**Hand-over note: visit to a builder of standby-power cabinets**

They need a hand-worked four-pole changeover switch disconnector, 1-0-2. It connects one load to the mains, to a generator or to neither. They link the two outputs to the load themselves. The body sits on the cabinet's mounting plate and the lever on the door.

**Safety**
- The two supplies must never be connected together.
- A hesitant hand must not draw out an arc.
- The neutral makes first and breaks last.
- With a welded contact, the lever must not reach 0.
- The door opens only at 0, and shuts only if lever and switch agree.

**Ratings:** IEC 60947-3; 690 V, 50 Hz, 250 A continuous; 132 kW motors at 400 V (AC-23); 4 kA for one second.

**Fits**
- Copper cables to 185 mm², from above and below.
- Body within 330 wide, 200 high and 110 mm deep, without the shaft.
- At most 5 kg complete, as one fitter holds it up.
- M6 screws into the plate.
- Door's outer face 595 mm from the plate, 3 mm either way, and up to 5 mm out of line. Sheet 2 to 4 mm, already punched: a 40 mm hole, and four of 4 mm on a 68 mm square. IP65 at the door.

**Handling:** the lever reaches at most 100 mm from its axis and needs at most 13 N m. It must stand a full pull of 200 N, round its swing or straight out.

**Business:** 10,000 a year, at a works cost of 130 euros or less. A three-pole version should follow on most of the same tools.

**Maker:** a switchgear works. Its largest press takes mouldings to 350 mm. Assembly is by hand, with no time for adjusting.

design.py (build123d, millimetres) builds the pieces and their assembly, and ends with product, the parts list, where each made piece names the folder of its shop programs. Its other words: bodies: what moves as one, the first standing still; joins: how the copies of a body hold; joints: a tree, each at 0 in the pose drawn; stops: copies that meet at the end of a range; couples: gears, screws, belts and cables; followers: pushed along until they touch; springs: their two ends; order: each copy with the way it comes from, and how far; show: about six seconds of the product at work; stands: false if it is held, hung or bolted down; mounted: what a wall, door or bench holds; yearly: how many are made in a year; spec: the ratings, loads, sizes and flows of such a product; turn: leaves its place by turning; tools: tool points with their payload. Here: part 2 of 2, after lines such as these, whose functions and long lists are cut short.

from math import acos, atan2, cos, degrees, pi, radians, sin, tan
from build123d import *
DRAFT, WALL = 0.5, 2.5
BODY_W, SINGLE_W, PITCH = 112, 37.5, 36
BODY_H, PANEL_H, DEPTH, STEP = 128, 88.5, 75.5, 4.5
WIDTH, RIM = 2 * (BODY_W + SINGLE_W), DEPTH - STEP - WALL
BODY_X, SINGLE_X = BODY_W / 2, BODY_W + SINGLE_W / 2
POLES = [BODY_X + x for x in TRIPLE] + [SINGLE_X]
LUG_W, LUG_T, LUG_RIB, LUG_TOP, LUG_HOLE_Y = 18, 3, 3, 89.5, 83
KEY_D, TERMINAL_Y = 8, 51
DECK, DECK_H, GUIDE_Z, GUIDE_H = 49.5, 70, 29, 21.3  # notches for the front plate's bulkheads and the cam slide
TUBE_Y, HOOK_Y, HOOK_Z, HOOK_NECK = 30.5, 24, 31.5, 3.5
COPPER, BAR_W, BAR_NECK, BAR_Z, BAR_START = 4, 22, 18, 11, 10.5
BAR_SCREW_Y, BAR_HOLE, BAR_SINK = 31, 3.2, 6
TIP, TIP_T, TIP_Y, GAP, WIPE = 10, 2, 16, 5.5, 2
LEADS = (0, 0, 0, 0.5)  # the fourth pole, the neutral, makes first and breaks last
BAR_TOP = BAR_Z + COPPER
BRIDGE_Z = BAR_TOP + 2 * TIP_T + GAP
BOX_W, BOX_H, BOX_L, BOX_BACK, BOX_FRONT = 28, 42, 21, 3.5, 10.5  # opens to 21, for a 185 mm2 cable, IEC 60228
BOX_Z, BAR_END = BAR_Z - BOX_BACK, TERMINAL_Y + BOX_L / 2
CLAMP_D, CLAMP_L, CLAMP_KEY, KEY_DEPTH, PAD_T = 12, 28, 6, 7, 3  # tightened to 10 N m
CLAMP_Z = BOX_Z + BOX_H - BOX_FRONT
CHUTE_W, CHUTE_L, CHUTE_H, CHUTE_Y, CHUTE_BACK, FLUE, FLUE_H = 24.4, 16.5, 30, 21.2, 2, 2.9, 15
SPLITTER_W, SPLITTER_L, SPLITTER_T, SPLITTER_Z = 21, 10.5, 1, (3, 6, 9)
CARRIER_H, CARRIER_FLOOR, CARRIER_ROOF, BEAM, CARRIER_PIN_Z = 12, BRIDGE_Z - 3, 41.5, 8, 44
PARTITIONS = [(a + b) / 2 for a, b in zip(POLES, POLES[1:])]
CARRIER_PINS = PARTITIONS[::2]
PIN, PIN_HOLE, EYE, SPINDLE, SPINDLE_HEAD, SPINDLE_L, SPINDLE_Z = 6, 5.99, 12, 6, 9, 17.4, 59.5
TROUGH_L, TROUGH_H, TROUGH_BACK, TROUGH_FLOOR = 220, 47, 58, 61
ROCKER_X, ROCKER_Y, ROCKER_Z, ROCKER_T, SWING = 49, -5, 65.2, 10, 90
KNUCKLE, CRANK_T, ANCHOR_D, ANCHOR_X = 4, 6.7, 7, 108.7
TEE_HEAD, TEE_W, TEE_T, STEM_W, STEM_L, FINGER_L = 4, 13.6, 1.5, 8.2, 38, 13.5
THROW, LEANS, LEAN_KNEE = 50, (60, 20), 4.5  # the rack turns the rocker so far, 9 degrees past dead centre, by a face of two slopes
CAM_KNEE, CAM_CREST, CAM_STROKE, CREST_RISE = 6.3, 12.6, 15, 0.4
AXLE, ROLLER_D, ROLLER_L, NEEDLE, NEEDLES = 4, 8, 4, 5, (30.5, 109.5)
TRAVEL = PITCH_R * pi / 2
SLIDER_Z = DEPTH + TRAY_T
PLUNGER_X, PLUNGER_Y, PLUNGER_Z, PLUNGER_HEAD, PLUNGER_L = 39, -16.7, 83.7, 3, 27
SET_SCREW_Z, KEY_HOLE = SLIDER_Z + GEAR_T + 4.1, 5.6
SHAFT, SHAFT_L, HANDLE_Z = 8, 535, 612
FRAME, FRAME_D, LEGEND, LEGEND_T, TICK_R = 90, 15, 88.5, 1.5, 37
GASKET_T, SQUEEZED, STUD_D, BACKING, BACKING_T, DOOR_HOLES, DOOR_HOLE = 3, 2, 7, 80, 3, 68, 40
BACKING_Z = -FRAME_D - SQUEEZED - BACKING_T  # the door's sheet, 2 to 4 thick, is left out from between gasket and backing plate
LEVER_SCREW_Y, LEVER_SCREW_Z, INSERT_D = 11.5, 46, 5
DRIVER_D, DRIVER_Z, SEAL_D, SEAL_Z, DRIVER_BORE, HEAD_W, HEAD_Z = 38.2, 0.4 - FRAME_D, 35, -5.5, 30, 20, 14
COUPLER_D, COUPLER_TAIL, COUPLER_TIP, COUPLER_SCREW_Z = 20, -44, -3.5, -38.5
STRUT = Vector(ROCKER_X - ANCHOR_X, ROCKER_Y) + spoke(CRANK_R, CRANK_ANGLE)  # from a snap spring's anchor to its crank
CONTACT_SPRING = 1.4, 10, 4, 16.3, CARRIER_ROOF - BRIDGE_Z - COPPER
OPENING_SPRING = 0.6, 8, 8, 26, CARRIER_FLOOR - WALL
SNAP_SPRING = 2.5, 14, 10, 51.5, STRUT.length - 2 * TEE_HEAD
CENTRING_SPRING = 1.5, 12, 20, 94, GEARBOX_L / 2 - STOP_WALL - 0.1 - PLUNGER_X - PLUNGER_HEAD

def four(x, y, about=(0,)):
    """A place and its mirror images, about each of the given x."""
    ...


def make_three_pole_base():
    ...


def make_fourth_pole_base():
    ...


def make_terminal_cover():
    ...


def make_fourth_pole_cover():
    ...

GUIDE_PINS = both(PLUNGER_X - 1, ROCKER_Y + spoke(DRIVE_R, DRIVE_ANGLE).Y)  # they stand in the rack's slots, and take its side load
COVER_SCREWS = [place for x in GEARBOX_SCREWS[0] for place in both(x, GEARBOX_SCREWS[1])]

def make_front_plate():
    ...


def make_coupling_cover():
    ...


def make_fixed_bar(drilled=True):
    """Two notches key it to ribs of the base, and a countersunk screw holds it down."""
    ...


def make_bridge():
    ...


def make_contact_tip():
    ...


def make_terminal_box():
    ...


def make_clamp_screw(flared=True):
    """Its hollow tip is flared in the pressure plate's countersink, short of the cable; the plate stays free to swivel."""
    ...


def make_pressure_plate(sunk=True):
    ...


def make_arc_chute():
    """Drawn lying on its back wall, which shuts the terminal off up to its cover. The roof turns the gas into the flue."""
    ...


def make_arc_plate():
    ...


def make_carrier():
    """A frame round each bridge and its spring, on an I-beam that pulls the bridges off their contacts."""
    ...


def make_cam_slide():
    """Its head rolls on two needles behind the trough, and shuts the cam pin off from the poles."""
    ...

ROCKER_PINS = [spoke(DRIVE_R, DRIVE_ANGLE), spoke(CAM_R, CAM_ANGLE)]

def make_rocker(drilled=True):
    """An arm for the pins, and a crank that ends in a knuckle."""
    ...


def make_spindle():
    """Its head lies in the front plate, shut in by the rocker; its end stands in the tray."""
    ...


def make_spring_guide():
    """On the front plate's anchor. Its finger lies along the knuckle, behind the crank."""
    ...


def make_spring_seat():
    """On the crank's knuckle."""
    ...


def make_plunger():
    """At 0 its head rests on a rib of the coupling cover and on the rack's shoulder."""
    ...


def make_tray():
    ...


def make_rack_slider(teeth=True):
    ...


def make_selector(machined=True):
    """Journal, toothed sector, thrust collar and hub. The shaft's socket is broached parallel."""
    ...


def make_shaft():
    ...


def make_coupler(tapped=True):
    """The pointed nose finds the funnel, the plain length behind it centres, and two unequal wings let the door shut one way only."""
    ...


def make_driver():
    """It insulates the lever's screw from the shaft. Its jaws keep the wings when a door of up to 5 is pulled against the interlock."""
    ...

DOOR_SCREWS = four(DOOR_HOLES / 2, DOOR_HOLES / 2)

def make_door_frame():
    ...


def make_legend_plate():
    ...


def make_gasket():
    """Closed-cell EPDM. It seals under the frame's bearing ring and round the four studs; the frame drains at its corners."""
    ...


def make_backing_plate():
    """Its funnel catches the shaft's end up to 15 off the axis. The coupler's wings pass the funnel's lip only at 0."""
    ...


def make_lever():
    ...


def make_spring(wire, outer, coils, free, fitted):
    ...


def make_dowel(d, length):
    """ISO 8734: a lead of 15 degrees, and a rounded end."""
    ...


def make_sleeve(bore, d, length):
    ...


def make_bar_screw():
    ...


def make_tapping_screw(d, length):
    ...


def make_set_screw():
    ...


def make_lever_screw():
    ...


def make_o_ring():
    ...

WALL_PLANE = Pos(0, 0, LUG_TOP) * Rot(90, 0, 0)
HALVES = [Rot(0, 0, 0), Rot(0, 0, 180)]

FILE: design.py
SIDES = [WALL_PLANE * half for half in HALVES]
POLE_PLACES = [side * Pos(x, 0) for side in SIDES for x in POLES]
BREAKS = [pole * half for pole in POLE_PLACES for half in HALVES]
BRIDGES = [side * Pos(x, 0, BRIDGE_Z - lead) for side in SIDES for x, lead in zip(POLES, LEADS)]
AXLES = [side * Pos(x, 0, CARRIER_PIN_Z) for side in SIDES for x in CARRIER_PINS]
ROCKERS = [side * Pos(ROCKER_X, ROCKER_Y) for side in SIDES]
ANCHORS = [side * Pos(ANCHOR_X, 0, (TROUGH_FLOOR + DEPTH) / 2) * Rot(0, 0, degrees(atan2(STRUT.Y, STRUT.X))) for side in SIDES]
PLUNGERS = [side * Pos(PLUNGER_X, PLUNGER_Y, PLUNGER_Z) * Rot(0, 90, 0) for side in SIDES]
HANDLE = WALL_PLANE * Pos(0, 0, HANDLE_Z)
FROM_BEHIND, FROM_BELOW, ACROSS = Rot(180, 0, 0), Pos(0, -SHAFT / 2 - 6) * Rot(90, 0, 0), Pos(0, 10) * Rot(90, 0, 0)

if __name__ == "__main__":
    triple, single, cover, short_cover = make_three_pole_base(), make_fourth_pole_base(), make_terminal_cover(), make_fourth_pole_cover()
    bar, bridge, tip, chute, arc_plate = make_fixed_bar(), make_bridge(), make_contact_tip(), make_arc_chute(), make_arc_plate()
    box, clamp, pad = make_terminal_box(), make_clamp_screw(), make_pressure_plate()
    carrier, slide, rocker, plunger, spindle = make_carrier(), make_cam_slide(), make_rocker(), make_plunger(), make_spindle()
    guide, seat = make_spring_guide(), make_spring_seat()
    contact_spring, opening_spring, snap_spring, centring_spring = (make_spring(*s) for s in (CONTACT_SPRING, OPENING_SPRING, SNAP_SPRING, CENTRING_SPRING))
    drive_pin, cam_pin, axle, needle, roller = make_dowel(PIN, 16), make_dowel(PIN, 24), make_dowel(AXLE, 20), make_dowel(NEEDLE, 20), make_sleeve(AXLE + 0.03, ROLLER_D, ROLLER_L)
    screw, small_screw, bar_screw, set_screw = make_tapping_screw(3.5, 16), make_tapping_screw(2.9, 13), make_bar_screw(), make_set_screw()
    assembly = Compound(children=[
        *[side * Pos(BODY_X, 0) * triple for side in SIDES],  # Three-pole base
        *[side * Pos(SINGLE_X, 0) * single for side in SIDES],  # Fourth-pole base
        WALL_PLANE * make_front_plate(),  # Front plate-1
        *[side * Pos(BODY_X, 0) * half * cover for side in SIDES for half in HALVES],  # Terminal cover
        *[side * Pos(SINGLE_X, 0) * half * short_cover for side in SIDES for half in HALVES],  # Fourth-pole cover
        *[side * Pos(x, y, DECK - 3) * FROM_BEHIND * screw for side in SIDES for x, y in four(PITCH / 2, TUBE_Y, [BODY_X])],  # Housing screw
        *[place * Pos(0, 0, BAR_Z) * bar for place in BREAKS],  # Fixed bar
        *[place * Pos(0, BAR_SCREW_Y, BAR_TOP) * bar_screw for place in BREAKS],  # Bar screw
        *[place * Pos(0, TIP_Y, BAR_TOP) * tip for place in BREAKS],  # Fixed tip
        *[place * Pos(0, TERMINAL_Y, BOX_Z) * box for place in BREAKS],  # Terminal box
        *[place * Pos(0, TERMINAL_Y, CLAMP_Z) * clamp for place in BREAKS],  # Clamp screw
        *[place * Pos(0, TERMINAL_Y, CLAMP_Z - PAD_T) * pad for place in BREAKS],  # Pressure plate
        *[place * Pos(0, CHUTE_Y + CHUTE_L, BAR_TOP) * Rot(90, 0, 0) * chute for place in BREAKS],  # Arc chute
        *[place * Pos(0, CHUTE_Y, BAR_TOP + z - SPLITTER_T / 2) * arc_plate for place in BREAKS for z in SPLITTER_Z],  # Arc plate
        *[place * bridge for place in BRIDGES],  # Bridge
        *[place * half * Pos(0, TIP_Y, -TIP_T) * tip for place in BRIDGES for half in HALVES],  # Moving tip
        *[place * Pos(0, 0, COPPER) * contact_spring for place in BRIDGES],  # Contact spring
        *[place * Pos(0, 0, WALL) * opening_spring for place in POLE_PLACES],  # Opening spring
        *[side * carrier for side in SIDES],  # Carrier
        *[place * ACROSS * axle for place in AXLES],  # Carrier pin
        *[place * half * ACROSS * roller for place in AXLES for half in HALVES],  # Roller
        *[side * slide for side in SIDES],  # Cam slide
        *[side * Pos(x, 0, TROUGH_BACK - NEEDLE / 2) * ACROSS * needle for side in SIDES for x in NEEDLES],  # Needle
        *[place * Pos(0, 0, SPINDLE_Z) * spindle for place in ROCKERS],  # Spindle
        *[place * Pos(0, 0, ROCKER_Z) * rocker for place in ROCKERS],  # Rocker
        *[place * Pos(ROCKER_PINS[0]) * Pos(0, 0, ROCKER_Z + 1.2) * drive_pin for place in ROCKERS],  # Drive pin
        *[place * Pos(ROCKER_PINS[1]) * Pos(0, 0, ROCKER_Z + ROCKER_T) * FROM_BEHIND * cam_pin for place in ROCKERS],  # Cam pin
        *[place * Pos(0, 0, -TEE_T) * guide for place in ANCHORS],  # Spring guide
        *[place * Pos(STRUT.length, 0) * Rot(0, 0, 180) * seat for place in ANCHORS],  # Spring seat
        *[place * Pos(TEE_HEAD, 0) * Rot(0, 90, 0) * snap_spring for place in ANCHORS],  # Snap spring
        WALL_PLANE * Pos(0, 0, DEPTH) * make_tray(),  # Tray-1
        *[WALL_PLANE * Pos(x, y, DEPTH + 16) * FROM_BEHIND * drive_pin for x, y in GUIDE_PINS],  # Guide pin
        WALL_PLANE * Pos(0, 0, SLIDER_Z) * make_rack_slider(),  # Rack slider-1
        WALL_PLANE * make_selector(),  # Selector-1
        *[place * plunger for place in PLUNGERS],  # Plunger
        *[place * Pos(0, 0, PLUNGER_HEAD) * centring_spring for place in PLUNGERS],  # Centring spring
        WALL_PLANE * make_coupling_cover(),  # Coupling cover-1
        *[WALL_PLANE * Pos(x, y, DEPTH - 3) * FROM_BEHIND * small_screw for x, y in COVER_SCREWS],  # Cover screw
        WALL_PLANE * Pos(0, 0, TROUGH_FLOOR) * make_shaft(),  # Shaft-1
        *[place * FROM_BELOW * set_screw for place in (WALL_PLANE * Pos(0, 0, SET_SCREW_Z), HANDLE * Pos(0, 0, COUPLER_SCREW_Z))],  # Set screw
        HANDLE * make_coupler(),  # Coupler-1
        HANDLE * make_driver(),  # Driver-1
        HANDLE * Pos(0, LEVER_SCREW_Y, HEAD_Z) * make_sleeve(4, INSERT_D, -8),  # Insert-1
        HANDLE * Pos(0, 0, SEAL_Z) * make_o_ring(),  # O-ring-1
        HANDLE * make_door_frame(),  # Door frame-1
        HANDLE * make_legend_plate(),  # Legend plate-1
        HANDLE * Pos(0, 0, -FRAME_D - GASKET_T) * make_gasket(),  # Gasket-1
        HANDLE * Pos(0, 0, BACKING_Z) * make_backing_plate(),  # Backing plate-1
        *[HANDLE * Pos(x, y, BACKING_Z) * FROM_BEHIND * screw for x, y in DOOR_SCREWS],  # Door screw
        HANDLE * make_lever(),  # Lever-1
        HANDLE * Pos(0, LEVER_SCREW_Y, LEVER_SCREW_Z) * make_lever_screw(),  # Lever screw-1
    ])


def at(place, x=0, y=0, z=0):
    return list((place * Pos(x, y, z)).position)


def way(place, x, y, z):
    return list(Vector(at(place, x, y, z)) - place.position)


def copies(name, first, last=None):
    return [f"{name}-{k}" for k in range(first, (last or first) + 1)]


def made(folder, material, finish, **more):
    return {"folder": folder, "material": material, "finish": finish, **more}


def dowel(d, length):
    return {"bought": f"hardened dowel pin {d} m6 x {length}, steel, ISO 8734", "material": "hardened steel, 60 HRC", "finish": "ground steel"}


def thread(male, d, pitch, start, end):
    return [{"male": male, "d": d, "pitch": pitch, "from": start, "to": end}]


def put(names, side=None, travel=80):
    return {"put": names, "from": side, "travel": travel} if side else {"put": names}


def group(name, *steps):
    return {"group": name, "steps": list(steps)}


FRONT, BACK, UP, DOWN, RIGHT, LEFT = [0, -1, 0], [0, 1, 0], [0, 0, 1], [0, 0, -1], [1, 0, 0], [-1, 0, 0]
HOUSING, GREY, BLACK = "PA6-GF30 V0", "#dedee2 plastic", "#414244 plastic"
UPPER = [k + 1 for k, place in enumerate(BREAKS) if way(place, 0, 1, 0)[2] > 0]
LOWER = [k + 1 for k in range(len(BREAKS)) if k + 1 not in UPPER]
ROWS = [(UPPER, UP, DOWN), (LOWER, DOWN, UP)]

bodies = {"frame": ["Front plate-1"], "rack": ["Rack slider-1"],
          "lever": ["Lever-1", "Lever screw-1", "Insert-1", "Driver-1", "Coupler-1", "Shaft-1", "Selector-1", *copies("Set screw", 1, 2)]}
joints = [{"name": "turn", "type": "hinge", "on": "frame", "moves": "lever", "at": at(HANDLE), "axis": FRONT, "range": [-90, 90], "holds_by": ["Plunger-1", "Rack slider-1"]},
          {"name": "rack", "type": "slide", "on": "frame", "moves": "rack", "at": at(WALL_PLANE, z=SLIDER_Z), "axis": RIGHT, "range": [-TRAVEL, TRAVEL]}]
stops = [{"joint": "turn", "at": angle, "between": ["Rack slider-1", "Selector-1"]} for angle in (-90, 90)]
followers, springs = [], []
for n, (side, anchor, stop) in enumerate(zip(SIDES, ANCHORS, PLUNGERS), 1):
    rocker, cam, carrier, guide, seat, plunger = (f"{name} {n}" for name in ("rocker", "cam", "carrier", "guide", "seat", "plunger"))
    bodies |= {rocker: [f"Rocker-{n}", f"Drive pin-{n}", f"Cam pin-{n}"], guide: [f"Spring guide-{n}"],
               cam: [f"Cam slide-{n}", *copies("Needle", 2 * n - 1, 2 * n)],
               seat: [f"Spring seat-{n}", f"Snap spring-{n}"], plunger: [f"Plunger-{n}", f"Centring spring-{n}"],
               carrier: [f"Carrier-{n}", *copies("Carrier pin", 2 * n - 1, 2 * n), *copies("Roller", 4 * n - 3, 4 * n), *copies("Opening spring", 4 * n - 3, 4 * n)]}
    joints += [{"name": rocker, "type": "hinge", "on": "frame", "moves": rocker, "at": at(ROCKERS[n - 1], z=ROCKER_Z), "axis": FRONT, "range": [0, SWING]},
               {"name": guide, "type": "hinge", "on": "frame", "moves": guide, "at": at(anchor), "axis": FRONT, "range": [-29, 1]},
               {"name": seat, "type": "slide", "on": guide, "moves": seat, "at": at(anchor, STRUT.length / 2), "axis": way(anchor, 1, 0, 0), "range": [-6, 3]},
               {"name": plunger, "type": "slide", "on": "frame", "moves": plunger, "at": at(stop), "axis": way(stop, 0, 0, 1), "range": [0, TRAVEL]},
               {"name": cam, "type": "slide", "on": "frame", "moves": cam, "at": at(side, BODY_X, 0, TROUGH_BACK), "axis": way(side, -1, 0, 0), "range": [0, CAM_STROKE + 0.2]},
               {"name": carrier, "type": "slide", "on": "frame", "moves": carrier, "at": at(side, PARTITIONS[1], 0, BRIDGE_Z), "axis": BACK, "range": [0, GAP + WIPE + CREST_RISE]}]
    stops += [{"joint": rocker, "at": 0, "between": [f"Cam pin-{n}", "Front plate-1"]}, {"joint": rocker, "at": SWING, "between": [f"Rocker-{n}", "Front plate-1"]}]
    followers += [{"joint": rocker, "between": [f"Drive pin-{n}", "Rack slider-1"], "pushed": True},  # to past dead centre; the snap spring throws it the rest of the way
                  {"joint": guide, "between": [f"Spring guide-{n}", f"Rocker-{n}"], "toward": -1},
                  {"joint": seat, "between": [f"Spring seat-{n}", f"Rocker-{n}"], "toward": 1},
                  {"joint": plunger, "between": [f"Plunger-{n}", "Rack slider-1"], "toward": -1},
                  {"joint": cam, "between": [f"Cam slide-{n}", f"Cam pin-{n}"], "pushed": True},
                  {"joint": carrier, "between": [f"Roller-{4 * n}", f"Cam slide-{n}"], "pushed": True}]
    springs += [{"copy": f"Snap spring-{n}", "from": [guide, at(anchor, TEE_HEAD)], "to": [seat, at(anchor, STRUT.length - TEE_HEAD)]},
                {"copy": f"Centring spring-{n}", "from": [plunger, at(stop, z=PLUNGER_HEAD)], "to": ["frame", at(stop, z=PLUNGER_HEAD + CENTRING_SPRING[4])]}]
    for k in range(4 * n - 3, 4 * n + 1):
        pole, place, bridge = POLE_PLACES[k - 1], BRIDGES[k - 1], f"bridge {k}"
        bodies[bridge] = [f"Bridge-{k}", *copies("Moving tip", 2 * k - 1, 2 * k)]
        joints.append({"name": bridge, "type": "slide", "on": carrier, "moves": bridge, "at": at(place), "axis": FRONT, "range": [0, WIPE + CREST_RISE + LEADS[(k - 1) % 4]]})
        followers.append({"joint": bridge, "between": [f"Moving tip-{2 * k}", f"Fixed tip-{2 * k}"], "toward": -1})
        springs += [{"copy": f"Contact spring-{k}", "from": [bridge, at(place, z=COPPER)], "to": [carrier, at(place, z=COPPER + CONTACT_SPRING[4])]},
                    {"copy": f"Opening spring-{k}", "from": ["frame", at(pole, z=WALL)], "to": [carrier, at(pole, z=CARRIER_FLOOR)]}]

product = {
    "name": "Four-pole changeover switch disconnector, 250 A",
    "yearly": 10000,
    "pieces": {
        "Three-pole base": made("three_pole_base", HOUSING, GREY),
        "Fourth-pole base": made("fourth_pole_base", HOUSING, GREY),
        "Front plate": made("front_plate", HOUSING, GREY),
        "Terminal cover": made("terminal_cover", HOUSING, GREY),  # this and the fourth pole's are laser marked: 10 N m, check yearly
        "Fourth-pole cover": made("fourth_pole_cover", HOUSING, GREY),
        "Coupling cover": made("coupling_cover", HOUSING, GREY),
        "Fixed bar": made("fixed_bar", "copper ETP", "silver"),
        "Bridge": made("bridge", "copper ETP", "silver"),
        "Fixed tip": made("contact_tip", "silver contact AgSnO2", "silver"),
        "Moving tip": made("contact_tip", "silver contact AgSnO2", "silver"),
        "Terminal box": made("terminal_box", "aluminium 6061-T6", "tin", threads=thread(False, CLAMP_D, 1.75, [0, 0, BOX_H], [0, 0, BOX_H - BOX_FRONT])),
        "Clamp screw": made("clamp_screw", "cold-heading steel C10C", "zinc steel", set=True, threads=thread(True, CLAMP_D, 1.75, [0, 0, CLAMP_L], [0, 0, 0])),
        "Pressure plate": made("pressure_plate", "steel DC01", "zinc steel"),
        "Arc chute": made("arc_chute", HOUSING, GREY),
        "Arc plate": made("arc_plate", "steel DC01", "nickel"),
        "Carrier": made("carrier", HOUSING, BLACK),
        "Cam slide": made("cam_slide", HOUSING, BLACK),
        "Contact spring": made("contact_spring", "spring steel", "steel"),
        "Opening spring": made("opening_spring", "spring steel", "steel"),
        "Snap spring": made("snap_spring", "spring steel", "steel"),
        "Centring spring": made("centring_spring", "spring steel", "steel"),
        "Spring guide": made("spring_guide", "steel C45", "blackened steel"),
        "Spring seat": made("spring_seat", "steel C45", "blackened steel"),
        "Rocker": made("rocker", "sintered steel", "steel"),
        "Spindle": made("spindle", "cold-heading steel C10C", "blackened steel"),
        "Plunger": made("plunger", "acetal (POM)", "white plastic"),
        "Tray": made("tray", "steel S420MC", "zinc steel"),
        "Rack slider": made("rack_slider", "case-hardening steel 16MnCr5", "blackened steel"),
        "Selector": made("selector", "alloy steel 42CrMo4", "zinc steel"),
        "Shaft": made("shaft", "steel C45", "zinc steel"),
        "Coupler": made("coupler", "zinc", "zinc"),
        "Driver": made("driver", "PA6-GF30", BLACK),
        "Door frame": made("door_frame", "PA6-GF30", BLACK),
        "Legend plate": made("legend_plate", "ABS", "#d6d6da plastic"),
        "Gasket": made("gasket", "foam", "black rubber"),  # closed-cell EPDM
        "Backing plate": made("backing_plate", "PA6-GF30", BLACK),
        "Lever": made("lever", "PA6-GF30", BLACK),
        "Housing screw": {"bought": "TAPPING 3.5x16"},
        "Door screw": {"bought": "TAPPING 3.5x16"},
        "Cover screw": {"bought": "TAPPING 2.9x13"},
        "Lever screw": {"bought": "ISO4762 M4x40", "finish": "blackened steel"},  # with a locking patch, DIN 267-28
        "Set screw": {"bought": "ISO4026 M5x6"},  # with a locking patch, DIN 267-28
        "Bar screw": {"bought": "countersunk screw for plastics 3 x 12", "material": "steel", "finish": "zinc steel", "grams": 0.6,
                      "threads": thread(True, 3, -1.3, [0, 0, -1.5], [0, 0, -12])},
        "Insert": {"bought": "INSERT M4x8"},
        "Drive pin": dowel(PIN, 16),
        "Guide pin": dowel(PIN, 16),
        "Cam pin": dowel(PIN, 24),
        "Carrier pin": dowel(AXLE, 20),
        "Needle": dowel(NEEDLE, 20),
        "Roller": {"bought": f"sintered bronze bush {AXLE} x {ROLLER_D} x {ROLLER_L}", "material": "sintered bronze SINT-A50, oil-soaked", "finish": "bronze", "grams": 1},
        "O-ring": {"bought": "ORING 35x2"},
    },
    "bodies": bodies,
    "joins": [*[[f"Fixed tip-{k}", f"Fixed bar-{k}", "solder"] for k in range(1, 17)],  # all tips are resistance brazed with a silver alloy
              *[[f"Moving tip-{k}", f"Bridge-{(k + 1) // 2}", "solder"] for k in range(1, 17)],
              *[[f"Clamp screw-{k}", f"Pressure plate-{k}", "stake"] for k in range(1, 17)],  # the plate swivels under the flare
              *[[f"{pin}-{k}", f"Rocker-{k}", "press"] for pin in ("Drive pin", "Cam pin") for k in (1, 2)],
              *[[cover, "Front plate-1", "snap"] for cover in copies("Terminal cover", 1, 4) + copies("Fourth-pole cover", 1, 4)],
              ["Legend plate-1", "Door frame-1", "snap"], ["Insert-1", "Driver-1", "press"]],
    "joints": joints,
    "stops": stops,
    "couples": [{"follows": "rack", "drive": "turn", "ratio": TRAVEL / 90, "between": ["Rack slider-1", "Selector-1"]}],
    "followers": followers,
    "springs": springs,
    "order": [
        put(["Three-pole base-1"]),
        put(["Three-pole base-2"], LEFT, 10),
        put(copies("Fourth-pole base", 1, 2), FRONT),
        *[group(f"boxes {n}",
                put([f"Terminal box-{k}" for k in row]),
                put([f"Pressure plate-{k}" for k in row], out, 25),
                put([f"Clamp screw-{k}" for k in row], FRONT, 20)) for n, (row, out, _) in enumerate(ROWS)],
        group("terminals",
              put(copies("Fixed bar", 1, 16)),
              put(copies("Fixed tip", 1, 16), FRONT, 10),
              *[put([f"@boxes {n}"], out, 25) for n, (_, out, _) in enumerate(ROWS)]),
        put(["@terminals"], FRONT),
        put(copies("Bar screw", 1, 16), FRONT),
        group("chutes",
              put(copies("Arc chute", 1, 16)),
              *[put([f"Arc plate-{3 * k - j}" for k in row for j in range(3)], inward, 16) for row, _, inward in ROWS]),
        put(["@chutes"], FRONT),
        put(copies("Opening spring", 1, 8), FRONT),
        group("bridges", put(copies("Bridge", 1, 8)), put(copies("Moving tip", 1, 16), BACK, 10)),
        group("carriers",
              put(copies("Carrier", 1, 2)),
              {"put": ["@bridges"], "path": [[0, -10, 0], [0, 0, 40]]},
              put(copies("Contact spring", 1, 8), UP, 15),
              put(copies("Cam slide", 1, 2), FRONT, 25),
              put(copies("Carrier pin", 1, 4), UP, 25),
              *[put([f"Roller-{k}" for k in row], side, 10) for row, side in (((1, 3, 6, 8), UP), ((2, 4, 5, 7), DOWN))]),
        put(["@carriers"], FRONT),
        put(copies("Needle", 1, 4), FRONT),
        group("rockers", put(copies("Rocker", 1, 2)), put(copies("Drive pin", 1, 2), FRONT, 15), put(copies("Cam pin", 1, 2), BACK, 15)),
        *[group(f"strut {n}",
                put([f"Snap spring-{n}"]),
                put([f"Spring guide-{n}"], way(anchor, -1, 0, 0), 50),
                put([f"Spring seat-{n}"], way(anchor, 1, 0, 0), 40)) for n, anchor in enumerate(ANCHORS, 1)],
        group("plungers", put(copies("Centring spring", 1, 2)), put(["Plunger-1"], LEFT, 30), put(["Plunger-2"], RIGHT, 30)),
        group("gearbox",
              put(["Coupling cover-1"]),
              *[put([name], BACK, 45) for name in ("Selector-1", "@plungers", *copies("Guide pin", 1, 2), "Rack slider-1", "Tray-1")]),
        group("drive",
              put(["Front plate-1"]),
              *[put(names, FRONT, 30) for names in (copies("Spindle", 1, 2), ["@strut 1"], ["@strut 2"], ["@rockers"], ["@gearbox"])],
              put(copies("Cover screw", 1, 4), BACK, 40)),
        put(["@drive"], FRONT),
        put(copies("Housing screw", 1, 8), BACK),
        *[{"put": [f"{name}-{k}"], "path": [[0, 0, 18.5 * sign], [0, -10, 0]]} for name in ("Terminal cover", "Fourth-pole cover") for k, sign in zip(range(1, 5), (1, -1, -1, 1))],
        put(["Shaft-1"], FRONT, 45),
        put(["Set screw-1"], DOWN, 25),
        put(["Coupler-1"], FRONT, 35),
        put(["Set screw-2"], DOWN, 10),
        group("driver", put(["Driver-1"]), put(["Insert-1"], FRONT, 10), put(["O-ring-1"], FRONT, 25)),
        group("handle",
              put(["Door frame-1"]),
              put(["Legend plate-1"], FRONT, 20),
              put(["@driver"], BACK, 35),
              put(["Lever-1"], FRONT, 20),
              put(["Lever screw-1"], FRONT, 55),
              put(["Gasket-1"], BACK, 20),
              put(["Backing plate-1"], BACK, 20),
              put(copies("Door screw", 1, 4), BACK, 20)),
        put(["@handle"], FRONT, 45),
    ],
    "show": [{"move": move, "seconds": seconds} for sign, rocker in ((1, "rocker 2"), (-1, "rocker 1"))
             for move, seconds in (({"turn": 90 * sign}, 1.2), ({rocker: SWING}, 0.4), ({"turn": 38 * sign, rocker: 0}, 0.9), ({"turn": 0}, 0.5))],
    "stands": False,
    "mounted": [*copies("Three-pole base", 1, 2), "Door frame-1"],  # the bases on the cabinet's mounting plate, the frame on its door
    "spec": {"volts": 690, "amps": 250, "hz": 50, "ka": 4, "bil_kv": 6, "watts_lost": 50, "cooling": "AN", "size": [WIDTH, None, 2 * LUG_TOP],
             "mates": [["Door frame-1", f"holes {DOOR_HOLES}"], ["Three-pole base-1", "mounting plate, M6"], ["Terminal box-1", "cable to 185 mm2"]],
             "swap": {"pull": FRONT, "grip": "Coupling cover-1", "live": False, "tools": True},
             "loads": [{"joint": "turn", "newton_metres": 20}],  # a hand's full force; switching takes about 8
             "work": [{"drive": "turn", "by": "hand", "out": "rocker 1", "travel": THROW}, {"drive": "rocker 1", "by": "spring", "out": "carrier 1", "travel": GAP + WIPE}]},
}
